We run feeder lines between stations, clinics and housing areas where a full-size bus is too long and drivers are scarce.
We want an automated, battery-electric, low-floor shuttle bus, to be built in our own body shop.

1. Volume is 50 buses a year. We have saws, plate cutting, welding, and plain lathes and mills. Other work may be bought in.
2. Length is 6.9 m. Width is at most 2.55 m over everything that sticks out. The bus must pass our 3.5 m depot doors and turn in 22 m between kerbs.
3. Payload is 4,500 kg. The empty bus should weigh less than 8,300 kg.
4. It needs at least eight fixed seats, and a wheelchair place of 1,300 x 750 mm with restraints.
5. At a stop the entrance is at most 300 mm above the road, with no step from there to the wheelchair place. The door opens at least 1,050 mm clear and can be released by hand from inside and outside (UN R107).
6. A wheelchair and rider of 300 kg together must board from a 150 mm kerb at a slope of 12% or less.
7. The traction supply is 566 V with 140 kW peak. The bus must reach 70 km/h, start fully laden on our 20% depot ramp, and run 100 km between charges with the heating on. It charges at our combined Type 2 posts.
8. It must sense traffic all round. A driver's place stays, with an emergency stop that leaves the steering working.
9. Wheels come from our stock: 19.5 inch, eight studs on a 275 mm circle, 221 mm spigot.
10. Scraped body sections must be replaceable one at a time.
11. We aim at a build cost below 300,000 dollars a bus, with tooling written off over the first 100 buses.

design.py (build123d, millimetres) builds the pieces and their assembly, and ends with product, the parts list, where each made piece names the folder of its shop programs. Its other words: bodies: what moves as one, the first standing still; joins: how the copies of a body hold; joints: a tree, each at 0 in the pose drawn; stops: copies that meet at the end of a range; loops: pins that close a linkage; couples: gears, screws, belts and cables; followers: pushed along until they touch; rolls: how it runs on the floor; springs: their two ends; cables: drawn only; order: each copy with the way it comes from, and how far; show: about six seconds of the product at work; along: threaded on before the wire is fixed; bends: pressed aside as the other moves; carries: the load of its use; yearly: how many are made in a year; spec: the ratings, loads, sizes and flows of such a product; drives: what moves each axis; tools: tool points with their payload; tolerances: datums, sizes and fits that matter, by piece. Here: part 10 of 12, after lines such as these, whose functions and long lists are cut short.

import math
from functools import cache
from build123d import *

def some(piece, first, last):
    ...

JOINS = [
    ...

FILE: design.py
    ["Right waist pod-1", "Microphone-2", "glue"], ["Right waist pod-1", "Side indicator-2", "glue"], ["Left mirror arm-1", "Camera-5", "glue"],
    ["Right mirror arm-1", "Camera-6", "glue"], ["Left lamp cowl-1", "Left lamp housing-1", "glue"], ["Right lamp cowl-1", "Right lamp housing-1", "glue"],
    ["Left lamp cowl-1", "Radar-7", "glue"], ["Left lamp cowl-1", "Microphone-3", "glue"], ["Right lamp cowl-1", "Radar-8", "glue"],
    ["Right lamp cowl-1", "Microphone-4", "glue"], ["Corner absorber set-1", "Left bumper corner-1", "glue"],
    ["Corner absorber set-1", "Right bumper corner-1", "glue"], ["Ramp pin-1", "Ramp lug-1", "press"], ["Ramp pin-2", "Ramp lug-2", "press"],
    ["Wiper arm-1", "Wiper spindle-1", "press"], ["Wiper arm-2", "Wiper spindle-2", "press"], ["Rear deck-1", "Shelf post-1", "weld"],
    ["Rear deck-1", "Shelf post-2", "weld"], ["Rear deck-1", "Shelf post-3", "weld"], ["Rear deck-1", "Shelf post-4", "weld"], ["Duct bush-1", "Rear deck-1", "press"],
    ["Duct bush-2", "Rear deck-1", "press"], ["Duct bush-3", "Rear deck-1", "press"], ["Duct bush-4", "Rear deck-1", "press"], ["Duct bush-5", "Rear deck-1", "press"],
    ["Rear deck-1", "Inlet bracket-1", "weld"], ["Bulkhead half-1", "Rear deck-1", "glue"], ["Bulkhead half-2", "Rear deck-1", "glue"],
    ["Shelf post-1", "Equipment shelf-1", "weld"], ["Shelf post-2", "Equipment shelf-1", "weld"], ["Shelf post-3", "Equipment shelf-1", "weld"],
    ["Shelf post-4", "Equipment shelf-1", "weld"], ["Duct bush-6", "Equipment shelf-1", "press"], ["Duct bush-7", "Equipment shelf-1", "press"],
    ["Duct bush-8", "Equipment shelf-1", "press"], ["Air duct-1", "Bulkhead half-1", "glue"], ["Air duct-2", "Bulkhead half-2", "glue"],
    ["Door pole-1", "Pole flange-1", "weld"], ["Door pole-1", "Pole flange-2", "weld"], ["Door pole-2", "Pole flange-3", "weld"], ["Door pole-2", "Pole flange-4", "weld"],
    ["Aisle pole-1", "Pole flange-5", "weld"], ["Aisle pole-1", "Pole flange-6", "weld"], ["Aisle pole-2", "Pole flange-7", "weld"],
    ["Aisle pole-2", "Pole flange-8", "weld"], ["Board standoff-1", "Controller base-1", "press"], ["Board standoff-2", "Controller base-1", "press"],
    ["Board standoff-3", "Controller base-1", "press"], ["Board standoff-4", "Controller base-1", "press"], ["Foot plate-1", "Sill-1", "weld"],
    ["Foot plate-1", "Bow foot-1", "weld"], ["Foot plate-2", "Sill-1", "weld"], ["Foot plate-2", "Bow foot-2", "weld"], ["Foot plate-3", "Sill-1", "weld"],
    ["Foot plate-3", "Bow foot-3", "weld"], ["Foot plate-4", "Sill-2", "weld"], ["Foot plate-4", "Bow foot-4", "weld"], ["Foot plate-5", "Sill-2", "weld"],
    ["Foot plate-5", "Bow foot-5", "weld"], ["Foot plate-6", "Sill-2", "weld"], ["Foot plate-6", "Bow foot-6", "weld"], ["Wall plate-1", "Sill-1", "weld"],
    ["Wall plate-1", "Wall rail-5", "weld"], ["Seat post-1", "Sill-1", "weld"], ["Seat post-1", "Wall plate-2", "weld"], ["Pane bead-1", "Wall rail-5", "glue"],
    ["Pane bead-1", "Side panel-1", "glue"], ["Wall plate-2", "Sill-1", "weld"], ["Wall plate-2", "Wall rail-6", "weld"], ["Seat post-2", "Sill-1", "weld"],
    ["Seat post-2", "Wall plate-2", "weld"], ["Pane bead-2", "Wall rail-6", "glue"], ["Pane bead-2", "Side panel-2", "glue"], ["Wall plate-3", "Sill-2", "weld"],
    ["Wall plate-3", "Wall rail-7", "weld"], ["Seat post-3", "Sill-2", "weld"], ["Seat post-3", "Wall plate-3", "weld"], ["Pane bead-3", "Wall rail-7", "glue"],
    ["Pane bead-3", "Side panel-3", "glue"], ["Handrail-1", "Bow-1", "weld"], ["Handrail-1", "Bow-2", "weld"], ["Cowl filler-1", "Cab deck-1", "weld"],
    ["Cowl filler-1", "Cowl tie-1", "weld"], ["Podium floor-1", "Podium-1", "weld"], ["Podium floor-1", "Sill-1", "weld"], ["Podium floor-1", "Sill-2", "weld"],
    ["Podium floor-1", "Heel wall-1", "weld"], ["Heel wall-1", "Sill-1", "weld"], ["Heel wall-1", "Sill-2", "weld"], ["Anchor bar-5", "Cross member-1", "weld"],
    ["Anchor bar-5", "Cross member-2", "weld"], ["Anchor bar-6", "Cross member-1", "weld"], ["Anchor bar-6", "Cross member-2", "weld"],
    ["Spindle-1", "Axle tube-1", "weld"], ["Left side beam-1", "Left a post-1", "weld"], ["Screen flange-1", "Left a post-1", "weld"],
    ["Rear deck-1", "Deck side rail-1", "weld"], ["Ramp knuckle-1", "Ramp-1", "weld"], ["Bow gusset-1", "Rear bow-1", "weld"],
    ["Bow gusset-1", "Deck side rail-1", "weld"], ["Bow gusset-1", "Rear deck-1", "weld"], ["Bow gusset-3", "Rear bow-1", "weld"],
    ["Bow gusset-3", "Deck side rail-1", "weld"], ["Bow gusset-3", "Rear deck-1", "weld"], ["Shelf side beam-1", "Shelf post-1", "weld"],
    ["Shelf side beam-1", "Shelf post-3", "weld"], ["Shelf side beam-1", "Equipment shelf-1", "weld"], ["Shelf cross beam-1", "Shelf side beam-1", "weld"],
    ["Shelf cross beam-1", "Shelf side beam-2", "weld"], ["Shelf cross beam-1", "Equipment shelf-1", "weld"],
    ["Body bead-1", "Roof panel-1", "glue"],
    ["Roof light bead-1", "Roof light-1", "glue"], ["Roof light bead-1", "Roof panel-1", "glue"], ["Hatch block-1", "Quarter post-1", "weld"],
    ["Hatch block-2", "Quarter post-1", "weld"], ["Hatch block-3", "Rear bow-1", "weld"], ["Hatch block-4", "Rear bow-1", "weld"],
    ["Front bumper stay-1", "Bumper beam-1", "weld"], ["Rear bumper stay-1", "Bumper beam-2", "weld"], ["Bumper stud-1", "Front bumper-1", "glue"],
    ["Left spacer set-1", "Rear bumper-1", "glue"], ["Left spacer set-1", "Rear splash wall-1", "glue"], ["Body bead-1", "Left front cove-1", "glue"],
    ["Body bead-1", "Wall rail-1", "glue"], ["Body bead-1", "Cove-1", "glue"], ["Body bead-1", "Wall rail-2", "glue"], ["Body bead-1", "Left rear cove-1", "glue"],
    ["Body bead-1", "Bow-2", "glue"], ["Body bead-1", "Roof panel-2", "glue"],
    ["Body bead-1", "Rear roof-1", "glue"], ["Body bead-1", "Purlin-1", "glue"],
    ["Body bead-1", "Purlin-2", "glue"], ["Body bead-1", "Rear purlin-1", "glue"], ["Body bead-1", "Cab purlin-1", "glue"], ["Body bead-1", "Cab roof-1", "glue"],
    ["Body bead-1", "Screen flange-1", "glue"],
    ["Sealing foam-1", "Heel wall-1", "glue"], ["Sealing foam-1", "Left quarter panel-1", "glue"], ["Sealing foam-1", "Sill-1", "glue"],
    ["Sealing foam-1", "Left fender-1", "glue"], ["Sealing foam-1", "Bulkhead half-1", "glue"], ["Sealing foam-1", "Left louvre panel-1", "glue"],
    ["Ceiling duct-1", "Bulkhead half-1", "glue"], ["Ceiling duct-1", "Ceiling panel-1", "glue"], ["Ceiling duct-1", "Ceiling panel-2", "glue"],
    ["Heat pump-1", "Bulkhead half-1", "glue"], ["Spindle-2", "Axle tube-2", "weld"], ["Right side beam-1", "Right a post-1", "weld"],
    ["Screen flange-2", "Right a post-1", "weld"], ["Rear deck-1", "Deck side rail-2", "weld"], ["Ramp knuckle-2", "Ramp-1", "weld"],
    ["Bow gusset-2", "Rear bow-2", "weld"], ["Bow gusset-2", "Deck side rail-2", "weld"], ["Bow gusset-2", "Rear deck-1", "weld"], ["Bow gusset-4", "Rear bow-2", "weld"],
    ["Bow gusset-4", "Deck side rail-2", "weld"], ["Bow gusset-4", "Rear deck-1", "weld"], ["Shelf side beam-2", "Shelf post-2", "weld"],
    ["Shelf side beam-2", "Shelf post-4", "weld"], ["Shelf side beam-2", "Equipment shelf-1", "weld"], ["Shelf cross beam-2", "Shelf side beam-1", "weld"],
    ["Shelf cross beam-2", "Shelf side beam-2", "weld"], ["Shelf cross beam-2", "Equipment shelf-1", "weld"],
    ["Roof light bead-2", "Roof light-2", "glue"],
    ["Roof light bead-2", "Roof panel-2", "glue"], ["Hatch block-5", "Quarter post-2", "weld"], ["Hatch block-6", "Quarter post-2", "weld"],
    ["Hatch block-7", "Rear bow-2", "weld"], ["Hatch block-8", "Rear bow-2", "weld"], ["Front bumper stay-2", "Bumper beam-1", "weld"],
    ["Rear bumper stay-2", "Bumper beam-2", "weld"], ["Bumper stud-2", "Front bumper-1", "glue"], ["Right spacer set-1", "Rear bumper-1", "glue"],
    ["Right spacer set-1", "Rear splash wall-2", "glue"], ["Body bead-1", "Right front cove-1", "glue"], ["Body bead-1", "Wall rail-3", "glue"],
    ["Body bead-1", "Cove-2", "glue"], ["Body bead-1", "Wall rail-4", "glue"], ["Body bead-1", "Right rear cove-1", "glue"],
    ["Body bead-1", "Bow-5", "glue"],
    ["Body bead-1", "Purlin-3", "glue"], ["Body bead-1", "Purlin-4", "glue"], ["Body bead-1", "Rear purlin-2", "glue"], ["Body bead-1", "Cab purlin-2", "glue"],
    ["Body bead-1", "Screen flange-2", "glue"],
    ["Sealing foam-1", "Right quarter panel-1", "glue"], ["Sealing foam-1", "Sill-2", "glue"], ["Sealing foam-1", "Right fender-1", "glue"],
    ["Sealing foam-1", "Bulkhead half-2", "glue"], ["Sealing foam-1", "Right louvre panel-1", "glue"], ["Ceiling duct-2", "Bulkhead half-2", "glue"],
    ["Ceiling duct-2", "Ceiling panel-1", "glue"], ["Ceiling duct-2", "Ceiling panel-2", "glue"], ["Heat pump-1", "Bulkhead half-2", "glue"],
    ["Sealing foam-1", "Header plate-1", "glue"], ["Sealing foam-1", "Header web-1", "glue"],
    ["Sealing foam-1", "Cab roof-1", "glue"], ["Side marker-1", "Left quarter panel-1", "glue"], ["Left fender-1", "Side reflector-1", "glue"],
    ["Left fender-1", "Side reflector-2", "glue"], ["Side reflector-3", "Side panel-2", "glue"], ["Side marker-2", "Right quarter panel-1", "glue"],
    ["Right fender-1", "Side reflector-4", "glue"], ["Right fender-1", "Side reflector-5", "glue"], ["Side reflector-6", "Side panel-3", "glue"],
    *([f"Roof bearer-{k}", other, "weld"] for k, bay in enumerate((1, 1, 2, 2), 1) for other in (f"Purlin-{bay}", f"Purlin-{bay + 2}")),
    *([bearer, purlin, "weld"] for bearer in some("Roof bearer", 5, 6) for purlin in some("Rear purlin", 1, 2)),
    *(["Body bead-1", piece, "glue"] for piece in [*some("Roof bearer", 1, 6), "Rear roof panel-1"]),
    *([wall, sill, "weld"] for wall in some("Fire wall", 1, 3) for sill in some("Sill", 1, 2)),
    *([post, other, "weld"] for post in some("Tip up post", 1, 2) for other in ("Cross member-1", "Cab heel wall-1", "Cab deck-1")),

    *([post, other, "weld"] for post in some("Hatch post", 1, 2) for other in ("Rear deck-1", "Equipment shelf-1")),
    *([rail, "Tail hatch-1", "weld"] for rail in some("Hatch rail", 1, 4)),
    ["Roll bar seat-1", "Link hanger-1", "weld"], ["Roll bar seat-1", "Link hanger-4", "weld"], ["Release bracket-1", "Bow-4", "weld"],
    *([f"Dowel-{first + n}", piece, "press"] for first, knuckle, k in ((1, "Left knuckle-1", 1), (5, "Right knuckle-1", 2))
      for n, held in enumerate(2 * ["Front carrier plate"] + 2 * ["Steering arm"]) for piece in (knuckle, f"{held}-{k}")),
    ["Fork bolt-19", "Drop link-1", "press"], ["Fork bolt-20", "Drop link-2", "press"], ["Fork bolt-17", "Axle bracket-4", "press"], ["Fork bolt-18", "Axle bracket-1", "press"],
    ["Rubber bush-1", "Damper tube-1", "press"], ["Rubber bush-2", "Damper tube-2", "press"], ["Rubber bush-3", "Front damper rod-1", "press"], ["Rubber bush-4", "Front damper rod-2", "press"],
    ["Rubber bush-5", "Damper tube-3", "press"], ["Rubber bush-6", "Damper tube-4", "press"], ["Rubber bush-7", "Damper rod-1", "press"], ["Rubber bush-8", "Damper rod-2", "press"],
    ["Rubber bush-9", "Radius rod-1", "press"], ["Rubber bush-10", "Radius rod-1", "press"], ["Rubber bush-11", "Radius rod-2", "press"], ["Rubber bush-12", "Radius rod-2", "press"],
    ["Rubber bush-13", "Radius rod-3", "press"], ["Rubber bush-14", "Radius rod-3", "press"], ["Rubber bush-15", "Radius rod-4", "press"], ["Rubber bush-16", "Radius rod-4", "press"],
    ["Rubber bush-17", "Roll bar-1", "press"], ["Rubber bush-18", "Roll bar-1", "press"], ["Rubber bush-19", "Drop link-1", "press"], ["Rubber bush-20", "Drop link-2", "press"],
]


def bushed(name, pieces, bushes, way):
    return {"group": name, "steps": [{"put": pieces}, {"put": bushes, "from": way, "travel": 80}]}


ORDER = [
    {"put": ["Cross member-1"]},
    {"put": some("Cross member", 2, 4), "from": [0, 0, 1], "travel": 10},
    {"put": ["Sill-1", "Sill-2"], "from": [0, 0, 1], "travel": 160},
    {"put": some("Pack ledge", 1, 6), "from": [0, 0, 1], "travel": 90},
    {"put": some("Fire wall", 1, 3), "from": [0, 0, 1], "travel": 40},
    {"put": some("Floor bearer", 1, 9), "from": [0, 0, 1], "travel": 40},
    {"put": ["Front rail-1", "Front rail-2"], "from": [0, 0, 1], "travel": 160},
    {"put": some("Anchor bar", 1, 4), "from": [0, 0, 1], "travel": 40},
    {"put": ["Anchor bar-5", "Anchor bar-6"], "from": [0, 0, 1], "travel": 40},
    {"put": ["Bumper beam-1"], "from": [0, 0, 1], "travel": 120},
    {"put": ["Tower plate-1", "Tower plate-2"], "from": [0, 0, 1], "travel": 140},
    {"put": ["Steering plate-1"], "from": [0, 0, 1], "travel": 120},
    {"put": ["Tower web-1"], "from": [0, -0.9676, -0.2524], "travel": 450},
    {"put": ["Tower web-2"], "from": [0, 0.9676, -0.2524], "travel": 450},
    {"put": ["Pivot lug-1", "Pivot lug-2"], "from": [0, -1, 0], "travel": 100},
    {"put": ["Pivot lug-3", "Pivot lug-4"], "from": [0, 1, 0], "travel": 100},
    {"put": ["Front spring cap-1", "Front spring cap-2"], "from": [0, 0, 1], "travel": 140},
    {"put": ["Splash wall-1", "Splash wall-2"], "from": [0, 0, 1], "travel": 140},
    {"put": some("Foot plate", 1, 6), "from": [0, 0, 1], "travel": 40},
    {"put": some("Bow foot", 1, 3), "from": [0, -1, 0], "travel": 60},
    {"put": some("Bow foot", 4, 6), "from": [0, 1, 0], "travel": 60},
    {"put": ["Bumper post-1", "Bumper post-2"], "from": [0, 1, 0], "travel": 1020},
    {"put": ["Valve tray-1"], "from": [0, 0, 1], "travel": 20},
    {"put": some("Bow", 1, 3), "from": [0, 0, 1], "travel": 20},
    {"put": some("Bow", 4, 6), "from": [0, 0, 1], "travel": 2510},
    {"put": some("Wall rail", 1, 4), "from": [0, 0, 1], "travel": 420},
    {"put": ["Wall rail-5", "Wall rail-6"], "from": [0, -1, 0], "travel": 60},
    {"put": ["Wall rail-7"], "from": [0, 1, 0], "travel": 60},
    {"put": some("Purlin", 1, 4), "from": [0, 0, 1], "travel": 60},
    {"put": some("Roof bearer", 1, 4), "from": [0, 0, 1], "travel": 60},
    {"put": some("Guide plate", 1, 4), "from": [0, 1, 0], "travel": 140},
    {"put": ["Release bracket-1"], "from": [-1, 0, 0], "travel": 60},
    {"put": ["Ramp lug-1", "Ramp lug-2"], "from": [0, 1, 0], "travel": 60},
    {"put": ["Handrail-1"], "from": [0, -1, 0], "travel": 80},
    {"put": ["Wall plate-2"], "path": [[0, 30, 0], [0, 0, 2550]]},
    {"put": ["Wall plate-1"], "path": [[0, 30, 0], [0, 0, 2550]]},
    {"put": ["Wall plate-3"], "path": [[0, -30, 0], [0, 0, 2550]]},
    {"put": ["Seat post-2"], "path": [[0, 30, 0], [0, 0, 10]]},
    {"put": ["Seat post-1"], "path": [[0, 30, 0], [0, 0, 10]]},
    {"put": ["Seat post-3"], "path": [[0, -30, 0], [0, 0, 10]]},
    {"put": ["Link hanger-1"], "from": [0, -1, 0], "travel": 1510},
    {"put": ["Link hanger-2"], "from": [0, 1, 0], "travel": 610},
    {"put": ["Link hanger-3"], "from": [0, -1, 0], "travel": 610},
    {"put": ["Link hanger-4"], "from": [0, 0, 1], "travel": 140},
    {"put": ["Roll bar seat-1"], "from": [1, 0, 0], "travel": 200},
    {"put": ["Step cheek-1", "Step cheek-2"], "from": [0, 0, 1], "travel": 720},
    {"put": ["Door shelf-1"], "path": [[0, -294, 0], [-1590, 0, 0]]},
    {"put": ["Podium floor-1"], "path": [[0, 0, 800], [170, 0, 0]]},
    {"put": ["Deck cross tube-1"], "from": [0, 0, 1], "travel": 100},
    {"put": ["Cab steps-1"], "from": [0, 0, 1], "travel": 720},
    {"put": ["Tip up post-1", "Tip up post-2"], "from": [0, 0, 1], "travel": 40},
    {"put": ["Cab heel wall-1"], "path": [[232, 0, 0], [0, 876, 0], [0, 0, 20]]},
    {"put": ["Cab heel wall-2"], "path": [[232, 0, 0], [0, -876, 0], [0, 0, 20]]},
    {"put": ["Deck side rail-1", "Deck side rail-2"], "from": [0, 0, 1], "travel": 1960},
    {"put": ["Rear rail-1", "Rear rail-2"], "from": [0, 0, 1], "travel": 120},
    {"put": ["Deck cross tube-2"], "from": [0, 0, 1], "travel": 120},
    {"put": ["Rear spring cap-1"], "from": [0, -1, 0], "travel": 170},
    {"put": ["Rear spring cap-2"], "from": [0, 1, 0], "travel": 170},
    {"put": ["Heel wall-1"], "from": [0, 1, 0], "travel": 2210},
    {"put": ["Rear splash wall-1", "Rear splash wall-2"], "from": [1, 0, 0], "travel": 60},
    {"put": ["Rear deck-1"], "from": [0, 0, 1], "travel": 1900},
    {"put": ["Rear bow-1"], "from": [0, 0, 1], "travel": 20},
    {"put": ["Rear bow-2"], "from": [0, 0, 1], "travel": 1880},
    {"put": ["Bow gusset-2"], "from": [0, 0, 1], "travel": 1860},
    {"put": ["Bow gusset-1"], "from": [0, 0, 1], "travel": 1860},
    {"put": ["Bow gusset-3", "Bow gusset-4"], "from": [1, 0, 0], "travel": 220},
    {"put": ["Diagonal post-1"], "path": [[100, 0, 0], [0, 0, -700]]},
    {"put": ["Podium-1"], "path": [[-3356, 0, 0], [0, 0, 720]]},
    {"put": ["Rear cant rail-1", "Rear cant rail-2"], "from": [0, 0, 1], "travel": 420},
    {"put": ["Rear purlin-1", "Rear purlin-2"], "from": [0, 0, 1], "travel": 60},
    {"put": ["Damper lug-5", "Damper lug-6"], "from": [0, -1, 0], "travel": 370},
    {"put": ["Damper lug-7", "Damper lug-8"], "from": [0, 1, 0], "travel": 370},
    {"put": ["Damper lug-9"], "from": [0, -1, 0], "travel": 90},
    {"put": some("Damper lug", 10, 12), "from": [0, 1, 0], "travel": 990},
    {"put": ["Diagonal lug-1"], "from": [0, 0, -1], "travel": 280},
    {"put": ["Diagonal lug-2"], "from": [1, 0, 0], "travel": 20},
    {"put": ["Bumper hanger-1"], "from": [0, -1, 0], "travel": 630},
    {"put": ["Bumper hanger-2"], "from": [0, 1, 0], "travel": 630},
    {"put": ["Bumper beam-2"], "from": [0, 0, 1], "travel": 400},
    {"put": ["Rear bumper stay-1", "Rear bumper stay-2"], "from": [0, 0, 1], "travel": 60},
    {"put": ["Front bumper stay-1", "Front bumper stay-2"], "from": [-1, 0, 0], "travel": 200},
    {"put": ["Cab deck-1"], "from": [0, 0, 1], "travel": 20},
    {"put": ["Floor tie-1"], "from": [-1, 0, 0], "travel": 100},
    {"put": ["Lamp bracket-1", "Lamp bracket-2"], "from": [-1, 0, 0], "travel": 20},
    {"put": ["Radar bracket-1"], "from": [-1, 0, 0], "travel": 60},
    {"put": ["Radar bracket-2"], "from": [1, 0, 0], "travel": 70},
    {"put": ["Quarter post-1"], "from": [0, -1, 0], "travel": 80},
    {"put": ["Quarter post-2"], "from": [0, 1, 0], "travel": 80},
    {"put": some("Hatch block", 1, 4), "from": [0, -1, 0], "travel": 100},
    {"put": some("Hatch block", 5, 8), "from": [0, 1, 0], "travel": 100},
    {"put": ["Left a post-1"], "from": [-0.1183, -0.9924, 0.0337], "travel": 40},
    {"put": ["Right a post-1"], "from": [-0.1183, 0.9924, 0.0337], "travel": 40},
    {"put": ["Left side beam-1"], "from": [0, -1, 0], "travel": 290},
    {"put": ["Right side beam-1"], "from": [0, 1, 0], "travel": 290},
    {"put": ["Left b post-1"], "from": [-0.1183, -0.9924, 0.0337], "travel": 40},
    {"put": ["Right b post-1"], "from": [-0.1183, 0.9924, 0.0337], "travel": 40},
    {"put": ["Roof web-1"], "from": [0, 0, 1], "travel": 190},
    {"put": some("Shelf post", 1, 4), "from": [0, 1, 0], "travel": 2110},
    {"put": ["Shelf side beam-2"], "path": [[0, 0, 150], [720, 0, 0]]},
    {"put": ["Shelf side beam-1"], "path": [[0, 0, 150], [720, 0, 0]]},
    {"put": ["Shelf cross beam-2"], "from": [1, 0, 0], "travel": 340},
    {"put": ["Shelf cross beam-1"], "path": [[0, 0, 150], [680, 0, 0]]},
    {"put": ["Inlet bracket-1"], "from": [1, 0, 0], "travel": 20},
    {"put": ["Cowl tie-1"], "path": [[400, 0, 0], [0, 0, 10]]},
    {"put": ["Cowl filler-1"], "from": [-1, 0, 0], "travel": 100},
    {"put": ["Left cab rail-1"], "from": [-0.1183, -0.9924, 0.0337], "travel": 280},
    {"put": ["Right cab rail-1"], "from": [-0.1183, 0.9924, 0.0337], "travel": 280},
    {"put": ["Cab waist-1"], "from": [-0.1183, -0.9924, 0.0337], "travel": 80},
    {"put": ["Cab waist-2"], "from": [-0.1183, 0.9924, 0.0337], "travel": 80},
    {"put": ["Header tie-1"], "from": [1, 0, 0], "travel": 6000},
    {"put": ["Equipment shelf-1"], "from": [1, 0, 0], "travel": 860},
    {"put": ["Hatch post-1", "Hatch post-2"], "from": [1, 0, 0], "travel": 150},
    {"put": ["Roof bearer-5", "Roof bearer-6"], "from": [0, 0, 1], "travel": 60},
    {"put": ["Cowl plate-1"], "from": [0, 0, 1], "travel": 1620},
    {"put": ["Header plate-1"], "from": [0, 0, 1], "travel": 20},
    {"put": ["Header web-1"], "from": [-1, 0, 0], "travel": 380},
    {"put": ["Screen flange-2"], "from": [-0.993, -0.1183, -0.004], "travel": 250},
    {"put": ["Screen flange-1"], "from": [-0.993, 0.1183, -0.004], "travel": 250},
    {"put": ["Cab purlin-1"], "from": [0, 0, 1], "travel": 260},
    {"put": ["Cab purlin-2"], "from": [0, 0, 1], "travel": 260},
    {"put": ["Earth stud-1"], "path": [[0, 0, 34], [0, -10, 0]]},
    {"put": ["Earth stud-2"], "path": [[0, 0, 34], [0, 10, 0]]},
    {"put": ["Earth stud-3"], "path": [[0, 0, 34], [0, -10, 0]]},
    {"put": ["Earth stud-4"], "path": [[0, 0, 34], [50, 0, 0]]},
    {"put": ["Earth stud-5"], "path": [[0, 0, 359], [-4450, 0, 0]]},
    {"put": ["Earth stud-6"], "path": [[0, 0, 34], [-4460, 0, 0]]},
    {"put": ["Earth stud-9"], "path": [[0, 0, 34], [0, -10, 0]]},
    {"put": ["Earth stud-10"], "path": [[0, 0, 34], [0, 10, 0]]},
    {"put": ["Earth stud-11"], "path": [[0, 0, 34], [70, 0, 0]]},
    {"put": ["Earth stud-12"], "path": [[34, 0, 0], [0, 0, -10]]},
    {"put": ["Earth stud-13"], "path": [[34, 0, 0], [0, 0, -10]]},
    {"put": ["Earth stud-14"], "path": [[34, 0, 0], [0, 0, -10]]},
    {"put": ["Earth stud-7", "Earth stud-8"], "from": [0, 0, 1], "travel": 20},
    {"put": ["Floor duct bush-1"], "path": [[88, 0, 0], [0, 0, -10]]},
    {"put": ["Floor duct bush-2"], "path": [[88, 0, 0], [0, 0, -10]]},
    {"put": ["Floor duct bush-3"], "path": [[88, 0, 0], [0, 0, -10]]},
    {"put": ["Floor duct bush-4"], "path": [[88, 0, 0], [0, 0, -10]]},
    {"put": ["Floor duct bush-5"], "path": [[88, 0, 0], [0, 0, -10]]},
    {"put": ["Floor duct bush-6"], "path": [[88, 0, 0], [0, 0, -10]]},
    {"put": ["Floor duct bush-7"], "path": [[88, 0, 0], [0, 0, -10]]},
    {"put": ["Floor duct bush-8"], "path": [[88, 0, 0], [0, 0, -10]]},
    {"put": ["Floor duct bush-9"], "path": [[88, 0, 0], [0, 0, -10]]},
    {"put": ["Floor duct bush-10"], "path": [[88, 0, 0], [0, 0, -10]]},
    {"put": ["Floor duct bush-11"], "path": [[88, 0, 0], [0, 0, -10]]},
    {"put": ["Floor duct bush-12"], "path": [[88, 0, 0], [0, 0, -10]]},
    {"put": ["Floor duct bush-13"], "path": [[88, 0, 0], [0, 0, -10]]},
    {"put": ["Floor duct bush-14"], "path": [[88, 0, 0], [0, 0, -10]]},
    {"put": ["Floor duct bush-15"], "path": [[88, 0, 0], [0, 0, -10]]},
    {"put": ["Floor duct bush-16"], "path": [[88, 0, 0], [0, 0, -10]]},
    {"put": ["Floor duct bush-17"], "path": [[88, 0, 0], [0, 0, -10]]},
    {"put": ["Floor duct bush-18"], "path": [[88, 0, 0], [0, 0, -10]]},
    {"put": ["Floor duct bush-19"], "path": [[88, 0, 0], [0, 0, -10]]},
    {"put": ["Floor duct bush-20"], "path": [[88, 0, 0], [0, 0, -10]]},
    {"put": ["Floor duct bush-21"], "path": [[88, 0, 0], [0, 0, -20]]},
    {"put": ["Floor duct bush-22"], "path": [[88, 0, 0], [0, 0, -10]]},
    {"put": ["Floor duct bush-23"], "path": [[88, 0, 0], [0, 0, -10]]},
    {"put": ["Floor duct bush-24"], "path": [[88, 0, 0], [0, 0, -20]]},
    {"put": ["Floor duct bush-25"], "path": [[88, 0, 0], [0, 0, -10]]},
    {"put": ["Floor duct bush-26"], "path": [[88, 0, 0], [0, 0, -10]]},
    {"put": ["Floor duct bush-27"], "path": [[88, 0, 0], [0, 0, -10]]},
    {"put": ["Floor duct bush-28"], "path": [[88, 0, 0], [0, 0, -10]]},
    {"put": ["Floor duct bush-29"], "path": [[88, 0, 0], [0, 0, -10]]},
    {"put": ["Floor duct bush-30"], "path": [[88, 0, 0], [0, 0, -10]]},
    {"put": ["Floor duct bush-31"], "path": [[88, 0, 0], [0, 0, -10]]},
    {"put": ["Floor duct bush-32"], "path": [[88, 0, 0], [0, 0, -10]]},
    {"put": ["Floor duct bush-33"], "path": [[88, 0, 0], [0, 0, -10]]},
    {"put": ["Floor duct bush-34"], "path": [[88, 0, 0], [0, 0, -10]]},
    {"put": ["Floor duct bush-35"], "path": [[88, 0, 0], [0, 0, -10]]},
    {"put": ["Floor duct bush-36"], "path": [[88, 0, 0], [0, 0, -10]]},
    {"put": ["Duct bush-1"], "path": [[0, 0, 16], [780, 0, 0]]},
    {"put": ["Duct bush-2"], "path": [[0, 0, 369], [-3790, 0, 0]]},
    {"put": ["Duct bush-3"], "path": [[0, 0, 16], [190, 0, 0]]},
    {"put": ["Duct bush-4"], "path": [[0, 0, 16], [190, 0, 0]]},
    {"put": ["Duct bush-5"], "path": [[0, 0, 369], [0, 10, 0]]},
    {"put": ["Duct bush-7"], "path": [[0, 0, 16], [-4550, 0, 0]]},
    {"put": ["Duct bush-8"], "path": [[0, 0, 16], [-4550, 0, 0]]},
    {"put": some("Floor duct bush", 37, 48), "from": [1, 0, 0], "travel": 100},
    {"put": ["Duct bush-6"], "from": [0, 0, 1], "travel": 30},
    {"put": ["Cab duct bush-1", "Cab duct bush-2"], "from": [0, 0, -1], "travel": 20},
    {"put": some("Cab duct bush", 3, 5), "from": [1, 0, 0], "travel": 5940},
    {"put": ["Air tank-3"], "from": [0, 1, 0], "travel": 700},
    {"put": ["Front valve block-1"], "from": [0, 1, 0], "travel": 500},
    {"put": ["Equipment bolt-57"], "path": [[0, 0, 25], [0, -40, 0]]},
    {"put": ["Equipment bolt-58"], "path": [[0, 0, 25], [0, -40, 0]]},
    {"put": ["Equipment bolt-59"], "path": [[0, 0, 25], [0, 40, 0]]},
    {"put": ["Equipment bolt-60"], "path": [[0, 0, 25], [0, 40, 0]]},
    {"put": ["Equipment bolt-61"], "path": [[0, 0, 25], [0, -130, 0]]},
    {"put": ["Equipment bolt-62"], "path": [[0, 0, 25], [0, -130, 0]]},
    {"put": ["Equipment bolt-63"], "path": [[0, 0, 25], [0, 130, 0]]},
    {"put": ["Equipment bolt-64"], "path": [[0, 0, 25], [0, 130, 0]]},
    bushed("damper tube 1", ["Damper tube-1", "Front damper rod-1"], ["Rubber bush-1", "Rubber bush-3"], [1, 0, 0]),
    {"put": ["@damper tube 1"], "from": [0, -1, 0], "travel": 90},
    bushed("damper tube 2", ["Damper tube-2", "Front damper rod-2"], ["Rubber bush-2", "Rubber bush-4"], [1, 0, 0]),
    {"put": ["@damper tube 2"], "from": [0, 1, 0], "travel": 90},
    {"put": ["Fork bolt-5"], "path": [[487, 0, 0], [0, -10, 0]]},
    {"put": ["Fork bolt-6"], "path": [[487, 0, 0], [0, 10, 0]]},
    {"put": ["Pivot nut-17"], "path": [[-28, 0, 0], [0, -10, 0]]},
    {"put": ["Pivot nut-18"], "path": [[-28, 0, 0], [0, 10, 0]]},
    {"put": ["Spring plate-1", "Spring bellows-1", "Spring piston-1", "Front spring buffer-1"], "from": [0, -1, 0], "travel": 290},
    {"put": ["Spring plate-2", "Spring bellows-2", "Spring piston-2", "Front spring buffer-2"], "from": [0, 1, 0], "travel": 290},
    {"put": ["Spring plate-3", "Spring bellows-3", "Spring piston-3", "Rear spring buffer-1"], "from": [0, 0, -1], "travel": 90},
    {"put": ["Spring plate-4", "Spring bellows-4", "Spring piston-4", "Rear spring buffer-2"], "from": [0, 0, -1], "travel": 90},
    {"put": some("Bolt M10x25", 1, 8), "from": [0, 0, -1], "travel": 30},
    {"group": "left upper wishbone", "steps": [
        {"put": ["Upper wishbone-1"]},
        {"put": ["Wishbone eye-9", "Wishbone eye-10"], "from": [1, 0, 0], "travel": 290},
        {"put": ["Wishbone eye-11"], "from": [-1, 0, 0], "travel": 70},
        {"put": ["Wishbone eye-12"], "from": [1, 0, 0], "travel": 150},
        {"put": ["Wishbone bush-10"], "path": [[57, 0, 0], [0, 0, 10]]},
        {"put": ["Wishbone bush-12"], "path": [[-57, 0, 0], [0, 0, 10]]},
        {"put": ["Wishbone bush-9"], "from": [1, 0, 0], "travel": 70},
        {"put": ["Wishbone bush-11"], "from": [-1, 0, 0], "travel": 70},
    ]},
    {"put": ["@left upper wishbone"], "from": [0, -1, 0], "travel": 410},
    {"group": "right upper wishbone", "steps": [
        {"put": ["Upper wishbone-2"]},
        {"put": ["Wishbone eye-13", "Wishbone eye-14"], "from": [-1, 0, 0], "travel": 290},
        {"put": ["Wishbone eye-15"], "from": [1, 0, 0], "travel": 70},
        {"put": ["Wishbone eye-16"], "from": [-1, 0, 0], "travel": 150},
        {"put": ["Wishbone bush-14"], "path": [[-57, 0, 0], [0, 0, 10]]},
        {"put": ["Wishbone bush-16"], "path": [[57, 0, 0], [0, 0, 10]]},
        {"put": ["Wishbone bush-13"], "from": [-1, 0, 0], "travel": 70},
        {"put": ["Wishbone bush-15"], "from": [1, 0, 0], "travel": 70},
    ]},
    {"put": ["@right upper wishbone"], "from": [0, 1, 0], "travel": 410},
    {"put": ["Inner pivot bolt-5"], "path": [[134, 0, 0], [0, -10, 0]]},
    {"put": ["Inner pivot bolt-6"], "path": [[-134, 0, 0], [0, -10, 0]]},
    {"put": ["Inner pivot bolt-7"], "path": [[-134, 0, 0], [0, 10, 0]]},
    {"put": ["Inner pivot bolt-8"], "path": [[134, 0, 0], [0, 10, 0]]},
    {"put": ["Pivot nut-5"], "path": [[-28, 0, 0], [0, 0, -10]]},
    {"put": ["Pivot nut-6"], "path": [[28, 0, 0], [0, 0, -10]]},
    {"put": ["Pivot nut-7"], "path": [[28, 0, 0], [0, 0, -10]]},
    {"put": ["Pivot nut-8"], "path": [[-28, 0, 0], [0, 0, -10]]},
    {"put": ["Steering gear case-1", "Drop arm-1", "Steering worm-1"], "from": [0, -1, 0], "travel": 200},
    {"put": ["Idler bracket-1", "Idler arm-1"], "from": [0, 1, 0], "travel": 200},
    {"put": ["Bolt M16x35-19"], "path": [[54, 0, 0], [0, -40, 0]]},
    {"put": ["Bolt M16x35-20"], "path": [[54, 0, 0], [0, -40, 0]]},
    {"put": ["Bolt M16x35-21"], "path": [[128, 0, 0], [0, 0, -170]]},
    {"put": ["Bolt M16x35-22"], "path": [[141, 0, 0], [0, 40, 0]]},
    {"put": ["Bolt M16x35-23"], "path": [[128, 0, 0], [0, 0, -170]]},
    {"put": ["Bolt M16x35-24"], "path": [[141, 0, 0], [0, 110, 0]]},
    {"put": ["Bolt M16x35-25"], "path": [[54, 0, 0], [0, 20, 0]]},
    {"put": ["Bolt M16x35-26"], "path": [[54, 0, 0], [0, 20, 0]]},
    {"group": "centre link", "steps": [
        {"put": ["Centre link-1"]},
        {"put": ["Centre link bush-1", "Centre link bush-2"], "from": [1, 0, 0], "travel": 60},
    ]},
    {"put": ["@centre link"], "path": [[63, 0, 0], [0, -1750, 0]]},
    {"put": ["Pivot nut-21"], "path": [[28, 0, 0], [0, -10, 0]]},
    {"put": ["Pivot nut-22"], "path": [[28, 0, 0], [0, 10, 0]]},
    {"put": ["Screw M16x40-49", "Screw M16x40-50"], "from": [0, 0, -1], "travel": 70},
    {"group": "left lower wishbone", "steps": [
        {"put": ["Lower wishbone-1"]},
        {"put": ["Wishbone eye-1", "Wishbone eye-2"], "from": [1, 0, 0], "travel": 290},
        {"put": ["Wishbone eye-3"], "from": [-1, 0, 0], "travel": 70},
        {"put": ["Wishbone eye-4"], "from": [1, 0, 0], "travel": 150},
        {"put": ["Damper lug-1"], "from": [1, 0, 0], "travel": 160},
        {"put": ["Damper lug-2"], "from": [-1, 0, 0], "travel": 160},
        {"put": ["Wishbone bush-2"], "path": [[57, 0, 0], [0, 0, 10]]},
        {"put": ["Wishbone bush-4"], "path": [[-57, 0, 0], [0, 0, 10]]},
        {"put": ["Wishbone bush-1"], "from": [1, 0, 0], "travel": 70},
        {"put": ["Wishbone bush-3"], "from": [-1, 0, 0], "travel": 70},
    ]},
    {"put": ["@left lower wishbone"], "from": [0, -1, 0], "travel": 380},
    {"group": "right lower wishbone", "steps": [
        {"put": ["Lower wishbone-2"]},
        {"put": ["Wishbone eye-5", "Wishbone eye-6"], "from": [-1, 0, 0], "travel": 290},
        {"put": ["Wishbone eye-7"], "from": [1, 0, 0], "travel": 70},
        {"put": ["Wishbone eye-8"], "from": [-1, 0, 0], "travel": 150},
        {"put": ["Damper lug-3"], "from": [1, 0, 0], "travel": 160},
        {"put": ["Damper lug-4"], "from": [-1, 0, 0], "travel": 160},
        {"put": ["Wishbone bush-6"], "path": [[-57, 0, 0], [0, 0, 10]]},
        {"put": ["Wishbone bush-8"], "path": [[57, 0, 0], [0, 0, 10]]},
        {"put": ["Wishbone bush-5"], "from": [-1, 0, 0], "travel": 70},
        {"put": ["Wishbone bush-7"], "from": [1, 0, 0], "travel": 70},
    ]},
    {"put": ["@right lower wishbone"], "from": [0, 1, 0], "travel": 380},
    {"put": ["Inner pivot bolt-1"], "path": [[121, 0, 0], [0, -90, 0]]},
    {"put": ["Inner pivot bolt-2"], "path": [[-134, 0, 0], [0, -10, 0]]},
    {"put": ["Inner pivot bolt-3"], "path": [[-134, 0, 0], [0, 10, 0]]},
    {"put": ["Inner pivot bolt-4"], "path": [[121, 0, 0], [0, 90, 0]]},
    {"put": ["Pivot nut-1"], "path": [[-28, 0, 0], [0, 0, -130]]},
    {"put": ["Pivot nut-2"], "path": [[28, 0, 0], [0, 0, -130]]},
    {"put": ["Pivot nut-3"], "path": [[28, 0, 0], [0, 0, -130]]},
    {"put": ["Pivot nut-4"], "path": [[-28, 0, 0], [0, 0, -130]]},
    {"group": "left corner", "steps": [
        {"put": ["Left knuckle-1"]},
        {"put": ["Kingpin bush-1"], "from": [-0.0523, -0.139, -0.9889], "travel": 110},
        {"put": ["Kingpin bush-2"], "from": [0.0523, 0.139, 0.9889], "travel": 80},
        {"put": ["Dowel-1", "Dowel-2"], "from": [0, -1, 0], "travel": 240},
        {"put": ["Dowel-3", "Dowel-4"], "from": [-0.0523, -0.139, -0.9889], "travel": 70},
        {"put": ["Steering arm-1"], "from": [-0.0523, -0.139, -0.9889], "travel": 70},
        {"put": ["Steering arm screw-1", "Steering arm screw-2"], "from": [0.0523, 0.139, 0.9889], "travel": 170},
        {"put": ["Front carrier plate-1"], "from": [0, -1, 0], "travel": 230},
        {"put": some("Bolt M20x45", 1, 4), "from": [0, -1, 0], "travel": 230},
        {"put": ["Thrust washer-1"], "from": [0.0523, 0.139, 0.9889], "travel": 40},
        {"put": ["Left trunnion-2"], "from": [0.0523, 0.139, 0.9889], "travel": 60},
        {"put": ["Kingpin-1"], "from": [0.0523, 0.139, 0.9889], "travel": 350},
        {"put": ["Kingpin shim-1"], "from": [-0.0523, -0.139, -0.9889], "travel": 130},
        {"put": ["Left trunnion-1"], "from": [-0.0523, -0.139, -0.9889], "travel": 130},
        {"put": ["Kingpin nut-1"], "from": [-0.0523, -0.139, -0.9889], "travel": 40},
        {"put": ["Kingpin screw-1", "Kingpin screw-2"], "from": [0, -0.9903, 0.1392], "travel": 70},
        {"group": "left front hub", "steps": [
            {"put": ["Front hub-1"]},
            {"put": ["Axle bearing cup-1", "Axle bearing cone-1"], "from": [0, 1, 0], "travel": 70},
            {"put": ["Front cone spacer-1"], "from": [0, -1, 0], "travel": 130},
            {"put": ["Axle bearing cup-2", "Axle bearing cone-2"], "from": [0, -1, 0], "travel": 80},
            {"put": ["Hub seal-1"], "from": [0, 1, 0], "travel": 30},
            {"put": some("Wheel stud", 1, 8), "from": [0, 1, 0], "travel": 220},
            {"put": ["Brake disc-1"], "from": [0, 1, 0], "travel": 40},
            {"put": some("Screw M16x40", 1, 8), "from": [0, 1, 0], "travel": 60},
        ]},
        {"put": ["@left front hub"], "from": [0, -1, 0], "travel": 240},
        {"put": ["Hub nut-1"], "from": [0, -1, 0], "travel": 40},
        {"put": ["Front caliper-1"], "from": [1, 0, 0], "travel": 90},
        {"put": some("Screw M16x40", 33, 36), "from": [0, 1, 0], "travel": 160},
        {"put": ["Hub ring-1"], "from": [0, -1, 0], "travel": 20},
        {"put": ["Hub cap-1"], "from": [0, -1, 0], "travel": 30},
        {"put": some("Bolt M16x35", 3, 10), "from": [0, -1, 0], "travel": 50},
    ]},
    {"put": ["@left corner"], "from": [0, -1, 0], "travel": 70},
    {"group": "right corner", "steps": [
        {"put": ["Right knuckle-1"]},
        {"put": ["Kingpin bush-3"], "from": [-0.0523, 0.139, -0.9889], "travel": 110},
        {"put": ["Kingpin bush-4"], "from": [0.0523, -0.139, 0.9889], "travel": 80},
        {"put": ["Dowel-5", "Dowel-6"], "from": [0, 1, 0], "travel": 240},
        {"put": ["Dowel-7", "Dowel-8"], "from": [-0.0523, 0.139, -0.9889], "travel": 70},
        {"put": ["Steering arm-2"], "from": [-0.0523, 0.139, -0.9889], "travel": 70},
        {"put": ["Steering arm screw-3", "Steering arm screw-4"], "from": [0.0523, -0.139, 0.9889], "travel": 170},
        {"put": ["Front carrier plate-2"], "from": [0, 1, 0], "travel": 230},
        {"put": some("Bolt M20x45", 5, 8), "from": [0, 1, 0], "travel": 230},
        {"put": ["Thrust washer-2"], "from": [0.0523, -0.139, 0.9889], "travel": 40},
        {"put": ["Right trunnion-2"], "from": [0.0523, -0.139, 0.9889], "travel": 60},
        {"put": ["Kingpin-2"], "from": [0.0523, -0.139, 0.9889], "travel": 350},
        {"put": ["Kingpin shim-2"], "from": [-0.0523, 0.139, -0.9889], "travel": 130},
        {"put": ["Right trunnion-1"], "from": [-0.0523, 0.139, -0.9889], "travel": 130},
        {"put": ["Kingpin nut-2"], "from": [-0.0523, 0.139, -0.9889], "travel": 40},
        {"put": ["Kingpin screw-3", "Kingpin screw-4"], "from": [0, 0.9903, 0.1392], "travel": 70},
        {"group": "right front hub", "steps": [
            {"put": ["Front hub-2"]},
            {"put": ["Axle bearing cup-3", "Axle bearing cone-3"], "from": [0, -1, 0], "travel": 70},
            {"put": ["Front cone spacer-2"], "from": [0, 1, 0], "travel": 130},
            {"put": ["Axle bearing cup-4", "Axle bearing cone-4"], "from": [0, 1, 0], "travel": 80},
            {"put": ["Hub seal-2"], "from": [0, -1, 0], "travel": 30},
            {"put": some("Wheel stud", 9, 16), "from": [0, -1, 0], "travel": 220},
            {"put": ["Brake disc-2"], "from": [0, -1, 0], "travel": 40},
            {"put": some("Screw M16x40", 9, 16), "from": [0, -1, 0], "travel": 60},
        ]},
        {"put": ["@right front hub"], "from": [0, 1, 0], "travel": 240},
        {"put": ["Hub nut-2"], "from": [0, 1, 0], "travel": 40},
        {"put": ["Front caliper-2"], "from": [1, 0, 0], "travel": 90},
        {"put": some("Screw M16x40", 37, 40), "from": [0, -1, 0], "travel": 160},
        {"put": ["Hub ring-2"], "from": [0, 1, 0], "travel": 20},
        {"put": ["Hub cap-2"], "from": [0, 1, 0], "travel": 30},
        {"put": some("Bolt M16x35", 11, 18), "from": [0, 1, 0], "travel": 50},
    ]},
    {"put": ["@right corner"], "from": [0, 1, 0], "travel": 70},
    {"put": ["Outer pivot bolt-3"], "path": [[232, 0, 0], [0, 0, -30]]},
    {"put": ["Outer pivot bolt-4"], "path": [[232, 0, 0], [0, 0, -260]]},
    {"put": ["Outer pivot bolt-1", "Outer pivot bolt-2"], "path": [[232, 0, 0], [0, 0, -300]]},
    {"put": ["Pivot nut-9"], "from": [-1, 0, 0], "travel": 30},
    {"put": ["Pivot nut-10"], "from": [-1, 0, 0], "travel": 30},
    {"put": ["Pivot nut-11", "Pivot nut-12"], "from": [-1, 0, 0], "travel": 40},
    {"put": ["Track rod-1", "Inner ball stud-1", "Ball stud-1"], "path": [[11.03, 29.33, 208.66], [0, -360, 0]]},
    {"put": ["Track rod-2", "Inner ball stud-2", "Ball stud-2"], "path": [[11.03, -29.33, 208.66], [0, 360, 0]]},
    {"put": ["Pivot nut-23"], "from": [-0.0523, -0.139, -0.9889], "travel": 60},
    {"put": ["Pivot nut-24"], "from": [-0.0523, 0.139, -0.9889], "travel": 60},
    {"put": ["Bolt M20x45-9", "Bolt M20x45-10"], "from": [-1, 0, 0], "travel": 200},
    {"group": "rear axle", "steps": [
        {"put": ["Gear case-1"]},
        {"put": ["Cage shim-1"], "from": [0, 1, 0], "travel": 140},
        {"put": ["Shaft shim-1", "Shaft shim-3"], "from": [0, 1, 0], "travel": 150},
        {"put": ["Shaft shim-5"], "from": [0, 1, 0], "travel": 150},
        # The tapered roller bearings come apart: each case half takes its cups and its dowel while it lies empty on the press, so no press force passes through the rollers
        {"put": ["Axle bearing cup-9", "Shaft bearing cup-1", "Shaft bearing cup-3"], "from": [0, 1, 0], "travel": 150},
        {"put": ["Dowel-10"], "from": [0, 1, 0], "travel": 30},
        {"put": ["Case cord-1"], "from": [0, 1, 0], "travel": 30},
        {"group": "gear set", "steps": [
            {"group": "differential", "steps": [
                {"put": ["Differential cage-1", "Side gear-1", "Side gear-2"]},
                {"put": ["Ring gear-1"], "from": [0, 1, 0], "travel": 210},
                {"put": some("Ring gear bolt", 1, 12), "from": [0, 1, 0], "travel": 230},
                {"put": ["Axle bearing cone-9"], "from": [0, -1, 0], "travel": 50},
                {"put": ["Axle bearing cone-10"], "from": [0, 1, 0], "travel": 50},
            ]},
            {"put": ["@differential"]},
            {"group": "final shaft", "steps": [
                {"put": ["Final pinion shaft-1"]},
                {"put": ["Wheel key-1"], "from": [0.9397, 0, 0.342], "travel": 60},
                {"put": ["Second wheel-1"], "from": [0, 1, 0], "travel": 120},
                {"put": ["Shaft bearing cone-1"], "from": [0, -1, 0], "travel": 60},
                {"put": ["Shaft bearing cone-2"], "from": [0, 1, 0], "travel": 60},
            ]},
            {"put": ["@final shaft"], "from": [0.9397, 0, 0.342], "travel": 140},
            {"group": "middle shaft", "steps": [
                {"put": ["Middle pinion shaft-1"]},
                {"put": ["Wheel key-2"], "from": [0.9397, 0, 0.342], "travel": 80},
                {"put": ["First wheel-1"], "from": [0, -1, 0], "travel": 120},
                {"put": ["Shaft bearing cone-3"], "from": [0, -1, 0], "travel": 60},
                {"put": ["Shaft bearing cone-4"], "from": [0, 1, 0], "travel": 60},
            ]},
            {"put": ["@middle shaft"], "from": [0.9397, 0, 0.342], "travel": 200},
            {"group": "motor shaft", "steps": [
                {"put": ["Motor shaft-1"]},
                {"put": ["Rotor bearing inner-1", "Rotor bearing outer-1"], "from": [0, -1, 0], "travel": 330},
                {"put": ["Rotor bearing inner-2", "Rotor bearing outer-2"], "from": [0, 1, 0], "travel": 60},
            ]},
            {"put": ["@motor shaft"], "from": [0.9397, 0, 0.342], "travel": 60},
        ]},
        {"put": ["@gear set"], "from": [0, 1, 0], "travel": 430},
        {"put": ["Shaft shim-6"], "from": [0, 1, 0], "travel": 20},
        {"group": "right case half", "steps": [
            {"put": ["Gear case-2"]},
            {"put": ["Cage shim-2"], "from": [0, -1, 0], "travel": 140},
            {"put": ["Shaft shim-2", "Shaft shim-4"], "from": [0, -1, 0], "travel": 150},
            {"put": ["Axle bearing cup-10", "Shaft bearing cup-2", "Shaft bearing cup-4"], "from": [0, -1, 0], "travel": 150},
            {"put": ["Dowel-9"], "from": [0, -1, 0], "travel": 30},
        ]},
        {"put": ["@right case half"], "from": [0, 1, 0], "travel": 170},
        {"put": some("Screw M12x45", 1, 14), "from": [0, -1, 0], "travel": 200},
        {"put": some("Screw M12x45", 15, 28), "from": [0, 1, 0], "travel": 200},
        {"put": ["Oil union-2"], "from": [0, -1, 0], "travel": 50},
        {"put": ["Oil union-1", "Oil plug-1"], "from": [0, 1, 0], "travel": 50},
        {"put": ["Breather-1"], "from": [0, -1, 0], "travel": 50},
        {"put": ["Motor seal-1"], "from": [0, -1, 0], "travel": 290},
        {"put": ["Case end cap-1"], "from": [0, 1, 0], "travel": 30},
        {"group": "motor housing", "steps": [
            {"put": ["Motor housing-1"]},
            {"put": ["Motor foot-1"], "from": [0, 1, 0], "travel": 20},
            {"put": ["Motor foot ring-1"], "from": [0, 1, 0], "travel": 20},
        ]},
        {"put": ["@motor housing"], "from": [0, -1, 0], "travel": 270},
        {"put": ["Inverter-1"], "from": [0, 1, 0], "travel": 20},
        {"put": some("Screw M12x45", 29, 34), "from": [0, -1, 0], "travel": 290},
        {"put": some("Inverter screw", 1, 3), "from": [0, 1, 0], "travel": 150},
        {"put": ["Rotor key-1"], "path": [[12.2, 0, 4.44], [0, -190, 0]]},
        {"put": ["Motor stator-1", "Motor rotor-1"], "from": [0, -1, 0], "travel": 230},
        {"put": ["Resolver rotor-1"], "from": [0, -1, 0], "travel": 60},
        {"put": ["Motor bearing inner-1", "Motor bearing outer-1"], "from": [0, -1, 0], "travel": 30},
        {"put": ["Wave spring-1"], "from": [0, -1, 0], "travel": 20},
        {"put": ["End shield ring-1"], "from": [0, -1, 0], "travel": 20},
        {"group": "end shield", "steps": [
            {"put": ["Motor end shield-1"]},
            {"put": ["Resolver stator-1"], "from": [0, 1, 0], "travel": 30},
            {"put": some("Screw M5x20", 1, 3), "from": [0, 1, 0], "travel": 40},
        ]},
        {"put": ["@end shield"], "from": [0, -1, 0], "travel": 60},
        {"put": some("Bolt M8x25", 7, 12), "from": [0, -1, 0], "travel": 50},
        {"put": some("Motor gland", 1, 5), "from": [0, -1, 0], "travel": 30},
        {"put": ["Resolver gland-1"], "from": [0, -1, 0], "travel": 30},
        {"put": ["Motor vent-1"], "from": [0, -1, 0], "travel": 30},
        {"put": ["Flange ring-1"], "from": [0, -1, 0], "travel": 20},
        {"put": ["Flange ring-2"], "from": [0, 1, 0], "travel": 20},
        {"group": "left axle tube", "steps": [
            {"put": ["Axle tube-1"]},
            {"put": ["Axle bracket-3"], "from": [0, -1, 0], "travel": 200},
            {"put": ["Axle bracket-4"], "from": [0, 1, 0], "travel": 260},
            {"put": ["Axle flange-1"], "from": [0, 1, 0], "travel": 20},
            {"put": ["Carrier plate-1"], "from": [0, -1, 0], "travel": 60},
            {"put": ["Spindle-1"], "from": [0, -1, 0], "travel": 80},
            {"put": ["Spring seat-1"], "from": [0, 0, 1], "travel": 40},
            {"put": ["Diagonal lug-3"], "from": [0, 0, 1], "travel": 60},
            {"put": ["Diagonal lug-4"], "from": [-1, 0, 0], "travel": 20},
        ]},
        {"put": ["@left axle tube"], "from": [0, -1, 0], "travel": 20},
        {"group": "right axle tube", "steps": [
            {"put": ["Axle tube-2"]},
            {"put": ["Axle bracket-1"], "from": [0, -1, 0], "travel": 260},
            {"put": ["Axle bracket-2"], "from": [0, 1, 0], "travel": 200},
            {"put": ["Axle flange-2"], "from": [0, -1, 0], "travel": 20},
            {"put": ["Carrier plate-2"], "from": [0, 1, 0], "travel": 60},
            {"put": ["Spindle-2"], "from": [0, 1, 0], "travel": 80},
            {"put": ["Spring seat-2"], "from": [0, 0, 1], "travel": 40},
            {"put": ["Oil pump-1"], "path": [[0, -20, 0], [0, 0, -150]]},
            {"put": ["Bolt M8x25-5", "Bolt M8x25-6"], "from": [0, -1, 0], "travel": 280},
        ]},
        {"put": ["@right axle tube"], "from": [0, 1, 0], "travel": 20},
        {"put": ["Screw M16x40-51"], "path": [[0, -65, 0], [0, 0, 30]]},
        {"put": ["Screw M16x40-52"], "path": [[0, -65, 0], [0, 0, 10]]},
        {"put": ["Screw M16x40-53"], "path": [[0, -65, 0], [0, 0, 20]]},
        {"put": ["Screw M16x40-54"], "path": [[0, -65, 0], [-10, 0, 0]]},
        {"put": ["Screw M16x40-55"], "path": [[0, -65, 0], [-20, 0, 0]]},
        {"put": ["Screw M16x40-56"], "path": [[0, -65, 0], [-10, 0, 0]]},
        {"put": ["Screw M16x40-57"], "path": [[0, -65, 0], [30, 0, 0]]},
        {"put": ["Screw M16x40-58"], "path": [[0, -65, 0], [0, 0, 10]]},

        {"put": ["Screw M16x40-59"], "path": [[0, 65, 0], [0, 0, 10]]},
        {"put": ["Screw M16x40-60"], "path": [[0, 65, 0], [30, 0, 0]]},
        {"put": ["Screw M16x40-61"], "path": [[0, 65, 0], [-10, 0, 0]]},
        {"put": ["Screw M16x40-62"], "path": [[0, 65, 0], [-20, 0, 0]]},
        {"put": ["Screw M16x40-63"], "path": [[0, 65, 0], [0, 0, 10]]},
        {"put": ["Screw M16x40-64"], "path": [[0, 65, 0], [0, 0, 20]]},
        {"put": ["Screw M16x40-65"], "path": [[0, 65, 0], [0, 0, 10]]},
        {"put": ["Screw M16x40-66"], "path": [[0, 65, 0], [0, 0, 30]]},
        {"group": "left rear hub", "steps": [
            {"put": ["Hub-1"]},
            {"put": ["Axle bearing cup-5", "Axle bearing cone-5"], "from": [0, 1, 0], "travel": 70},
            {"put": ["Rear cone spacer-1"], "from": [0, -1, 0], "travel": 180},
            {"put": ["Axle bearing cup-6", "Axle bearing cone-6"], "from": [0, -1, 0], "travel": 80},
            {"put": ["Hub seal-3"], "from": [0, 1, 0], "travel": 30},
            {"put": some("Wheel stud", 17, 24), "from": [0, 1, 0], "travel": 220},
            {"put": ["Brake disc-3"], "from": [0, 1, 0], "travel": 40},
            {"put": some("Screw M16x40", 17, 24), "from": [0, 1, 0], "travel": 60},
        ]},
        {"put": ["@left rear hub"], "from": [0, -1, 0], "travel": 240},
        {"group": "right rear hub", "steps": [
            {"put": ["Hub-2"]},
            {"put": ["Axle bearing cup-7", "Axle bearing cone-7"], "from": [0, -1, 0], "travel": 70},
            {"put": ["Rear cone spacer-2"], "from": [0, 1, 0], "travel": 180},
            {"put": ["Axle bearing cup-8", "Axle bearing cone-8"], "from": [0, 1, 0], "travel": 80},
            {"put": ["Hub seal-4"], "from": [0, -1, 0], "travel": 30},
            {"put": some("Wheel stud", 25, 32), "from": [0, -1, 0], "travel": 220},
            {"put": ["Brake disc-4"], "from": [0, -1, 0], "travel": 40},
            {"put": some("Screw M16x40", 25, 32), "from": [0, -1, 0], "travel": 60},
        ]},
        {"put": ["@right rear hub"], "from": [0, 1, 0], "travel": 240},
        {"put": ["Hub nut-3"], "from": [0, -1, 0], "travel": 40},
        {"put": ["Hub nut-4"], "from": [0, 1, 0], "travel": 40},
        {"put": ["Half shaft-1"], "from": [0, -1, 0], "travel": 910},
        {"put": ["Half shaft-2"], "from": [0, 1, 0], "travel": 910},
        {"put": ["Hub ring-3"], "from": [0, -1, 0], "travel": 50},
        {"put": ["Hub ring-4"], "from": [0, 1, 0], "travel": 50},
        {"put": ["Drive plate-1"], "from": [0, -1, 0], "travel": 60},
        {"put": ["Drive plate-2"], "from": [0, 1, 0], "travel": 60},
        {"put": ["Hub ring-5"], "from": [0, -1, 0], "travel": 20},
        {"put": ["Hub ring-6"], "from": [0, 1, 0], "travel": 20},
        {"put": ["Hub cap-3"], "from": [0, -1, 0], "travel": 30},
        {"put": ["Hub cap-4"], "from": [0, 1, 0], "travel": 30},
        {"put": some("Drive plate bolt", 1, 8), "from": [0, -1, 0], "travel": 100},
        {"put": some("Drive plate bolt", 9, 16), "from": [0, 1, 0], "travel": 100},
    ]},
    {"group": "roll bar", "steps": [
        {"put": ["Roll bar-1", "Roll bar saddle-1", "Roll bar saddle-2"]},
        {"put": ["Rubber bush-17"], "from": [0, -1, 0], "travel": 80},
        {"put": ["Rubber bush-18"], "from": [0, 1, 0], "travel": 80},
    ]},
    {"put": ["@roll bar"], "path": [[0, 0, -5], [15, 0, 0], [0, 0, -700]]},
    {"put": some("Bolt M16x35", 27, 30), "from": [0, 0, -1], "travel": 700},
    bushed("drop link 1", ["Drop link-1"], ["Rubber bush-19"], [0, 1, 0]),
    {"put": ["@drop link 1"], "from": [0, 0, -1], "travel": 650},
    bushed("drop link 2", ["Drop link-2"], ["Rubber bush-20"], [0, 1, 0]),
    {"put": ["@drop link 2"], "from": [0, 0, -1], "travel": 650},
    {"put": ["Fork bolt-19"], "from": [0, 1, 0], "travel": 150},
    {"put": ["Fork bolt-20"], "from": [0, -1, 0], "travel": 150},
    {"put": ["Pivot nut-37"], "from": [0, -1, 0], "travel": 620},
    {"put": ["Pivot nut-38"], "from": [0, 1, 0], "travel": 620},
    {"put": ["@rear axle"], "from": [0, 0, -1], "travel": 380},
    {"put": ["Fork bolt-17"], "path": [[0, 150, 0], [-120, 0, 0]]},
    {"put": ["Fork bolt-18"], "from": [0, -1, 0], "travel": 150},
    {"put": ["Pivot nut-35"], "from": [0, -1, 0], "travel": 620},
    {"put": ["Pivot nut-36"], "from": [0, 1, 0], "travel": 620},
    {"put": ["Bolt M16x35-1", "Bolt M16x35-2"], "from": [0, 0, -1], "travel": 50},
    {"put": ["Diagonal rod-1", "Diagonal ball-1", "Diagonal ball-2"], "path": [[0, -91, 0], [0, 0, -280]]},
    {"put": ["Diagonal bolt-1"], "path": [[0, 0, 118], [0, 56, 0], [0, 0, -220]]},
    {"put": ["Diagonal bolt-2"], "path": [[0, 0, 125], [-120, 0, 0]]},
    {"put": ["Pivot nut-33", "Pivot nut-34"], "from": [0, 0, -1], "travel": 40},
    bushed("damper tube 3", ["Damper tube-3", "Damper rod-1"], ["Rubber bush-5", "Rubber bush-7"], [0, 1, 0]),
    {"put": ["@damper tube 3"], "from": [0, 0, -1], "travel": 640},
    bushed("damper tube 4", ["Damper tube-4", "Damper rod-2"], ["Rubber bush-6", "Rubber bush-8"], [0, 1, 0]),
    {"put": ["@damper tube 4"], "from": [0, 0, -1], "travel": 640},
    {"put": ["Fork bolt-1"], "path": [[245, 0, 0], [0, 0, -230]]},
    {"put": ["Fork bolt-2"], "path": [[245, 0, 0], [0, 0, -230]]},
    {"put": ["Fork bolt-4"], "path": [[0, -148, 0], [10, 0, 0]]},
    {"put": ["Fork bolt-8"], "path": [[0, -148, 0], [0, 0, -10]]},
    {"put": ["Fork bolt-3", "Fork bolt-7"], "from": [0, -1, 0], "travel": 150},
    {"put": ["Pivot nut-13"], "path": [[-322, 0, 0], [0, -50, 0]]},
    {"put": ["Pivot nut-14"], "path": [[-322, 0, 0], [0, 30, 0]]},
    {"put": ["Pivot nut-15"], "path": [[0, 28, 0], [10, 0, 0]]},
    {"put": ["Pivot nut-19"], "path": [[0, 28, 0], [10, 0, 0]]},
    {"put": ["Pivot nut-16", "Pivot nut-20"], "from": [0, 1, 0], "travel": 40},
    bushed("radius rod 2", ["Radius rod-2"], ["Rubber bush-11", "Rubber bush-12"], [0, 1, 0]),
    {"put": ["@radius rod 2"], "from": [0, 0, -1], "travel": 400},
    bushed("radius rod 1", ["Radius rod-1"], ["Rubber bush-9", "Rubber bush-10"], [0, 1, 0]),
    {"put": ["@radius rod 1"], "from": [1, 0, 0], "travel": 970},
    bushed("radius rod 4", ["Radius rod-4"], ["Rubber bush-15", "Rubber bush-16"], [0, 1, 0]),
    {"put": ["@radius rod 4"], "from": [0, 0, -1], "travel": 400},
    bushed("radius rod 3", ["Radius rod-3"], ["Rubber bush-13", "Rubber bush-14"], [0, 1, 0]),
    {"put": ["@radius rod 3"], "from": [1, 0, 0], "travel": 970},
    {"put": ["Fork bolt-9"], "path": [[0, 148, 0], [10, 0, 0]]},
    {"put": ["Fork bolt-10"], "path": [[0, 148, 0], [-120, 0, 0]]},
    {"put": ["Fork bolt-11"], "path": [[0, -148, 0], [10, 0, 0]]},
    {"put": ["Fork bolt-12"], "path": [[0, -148, 0], [0, 0, -180]]},
    {"put": ["Fork bolt-13"], "path": [[0, 148, 0], [10, 0, 0]]},
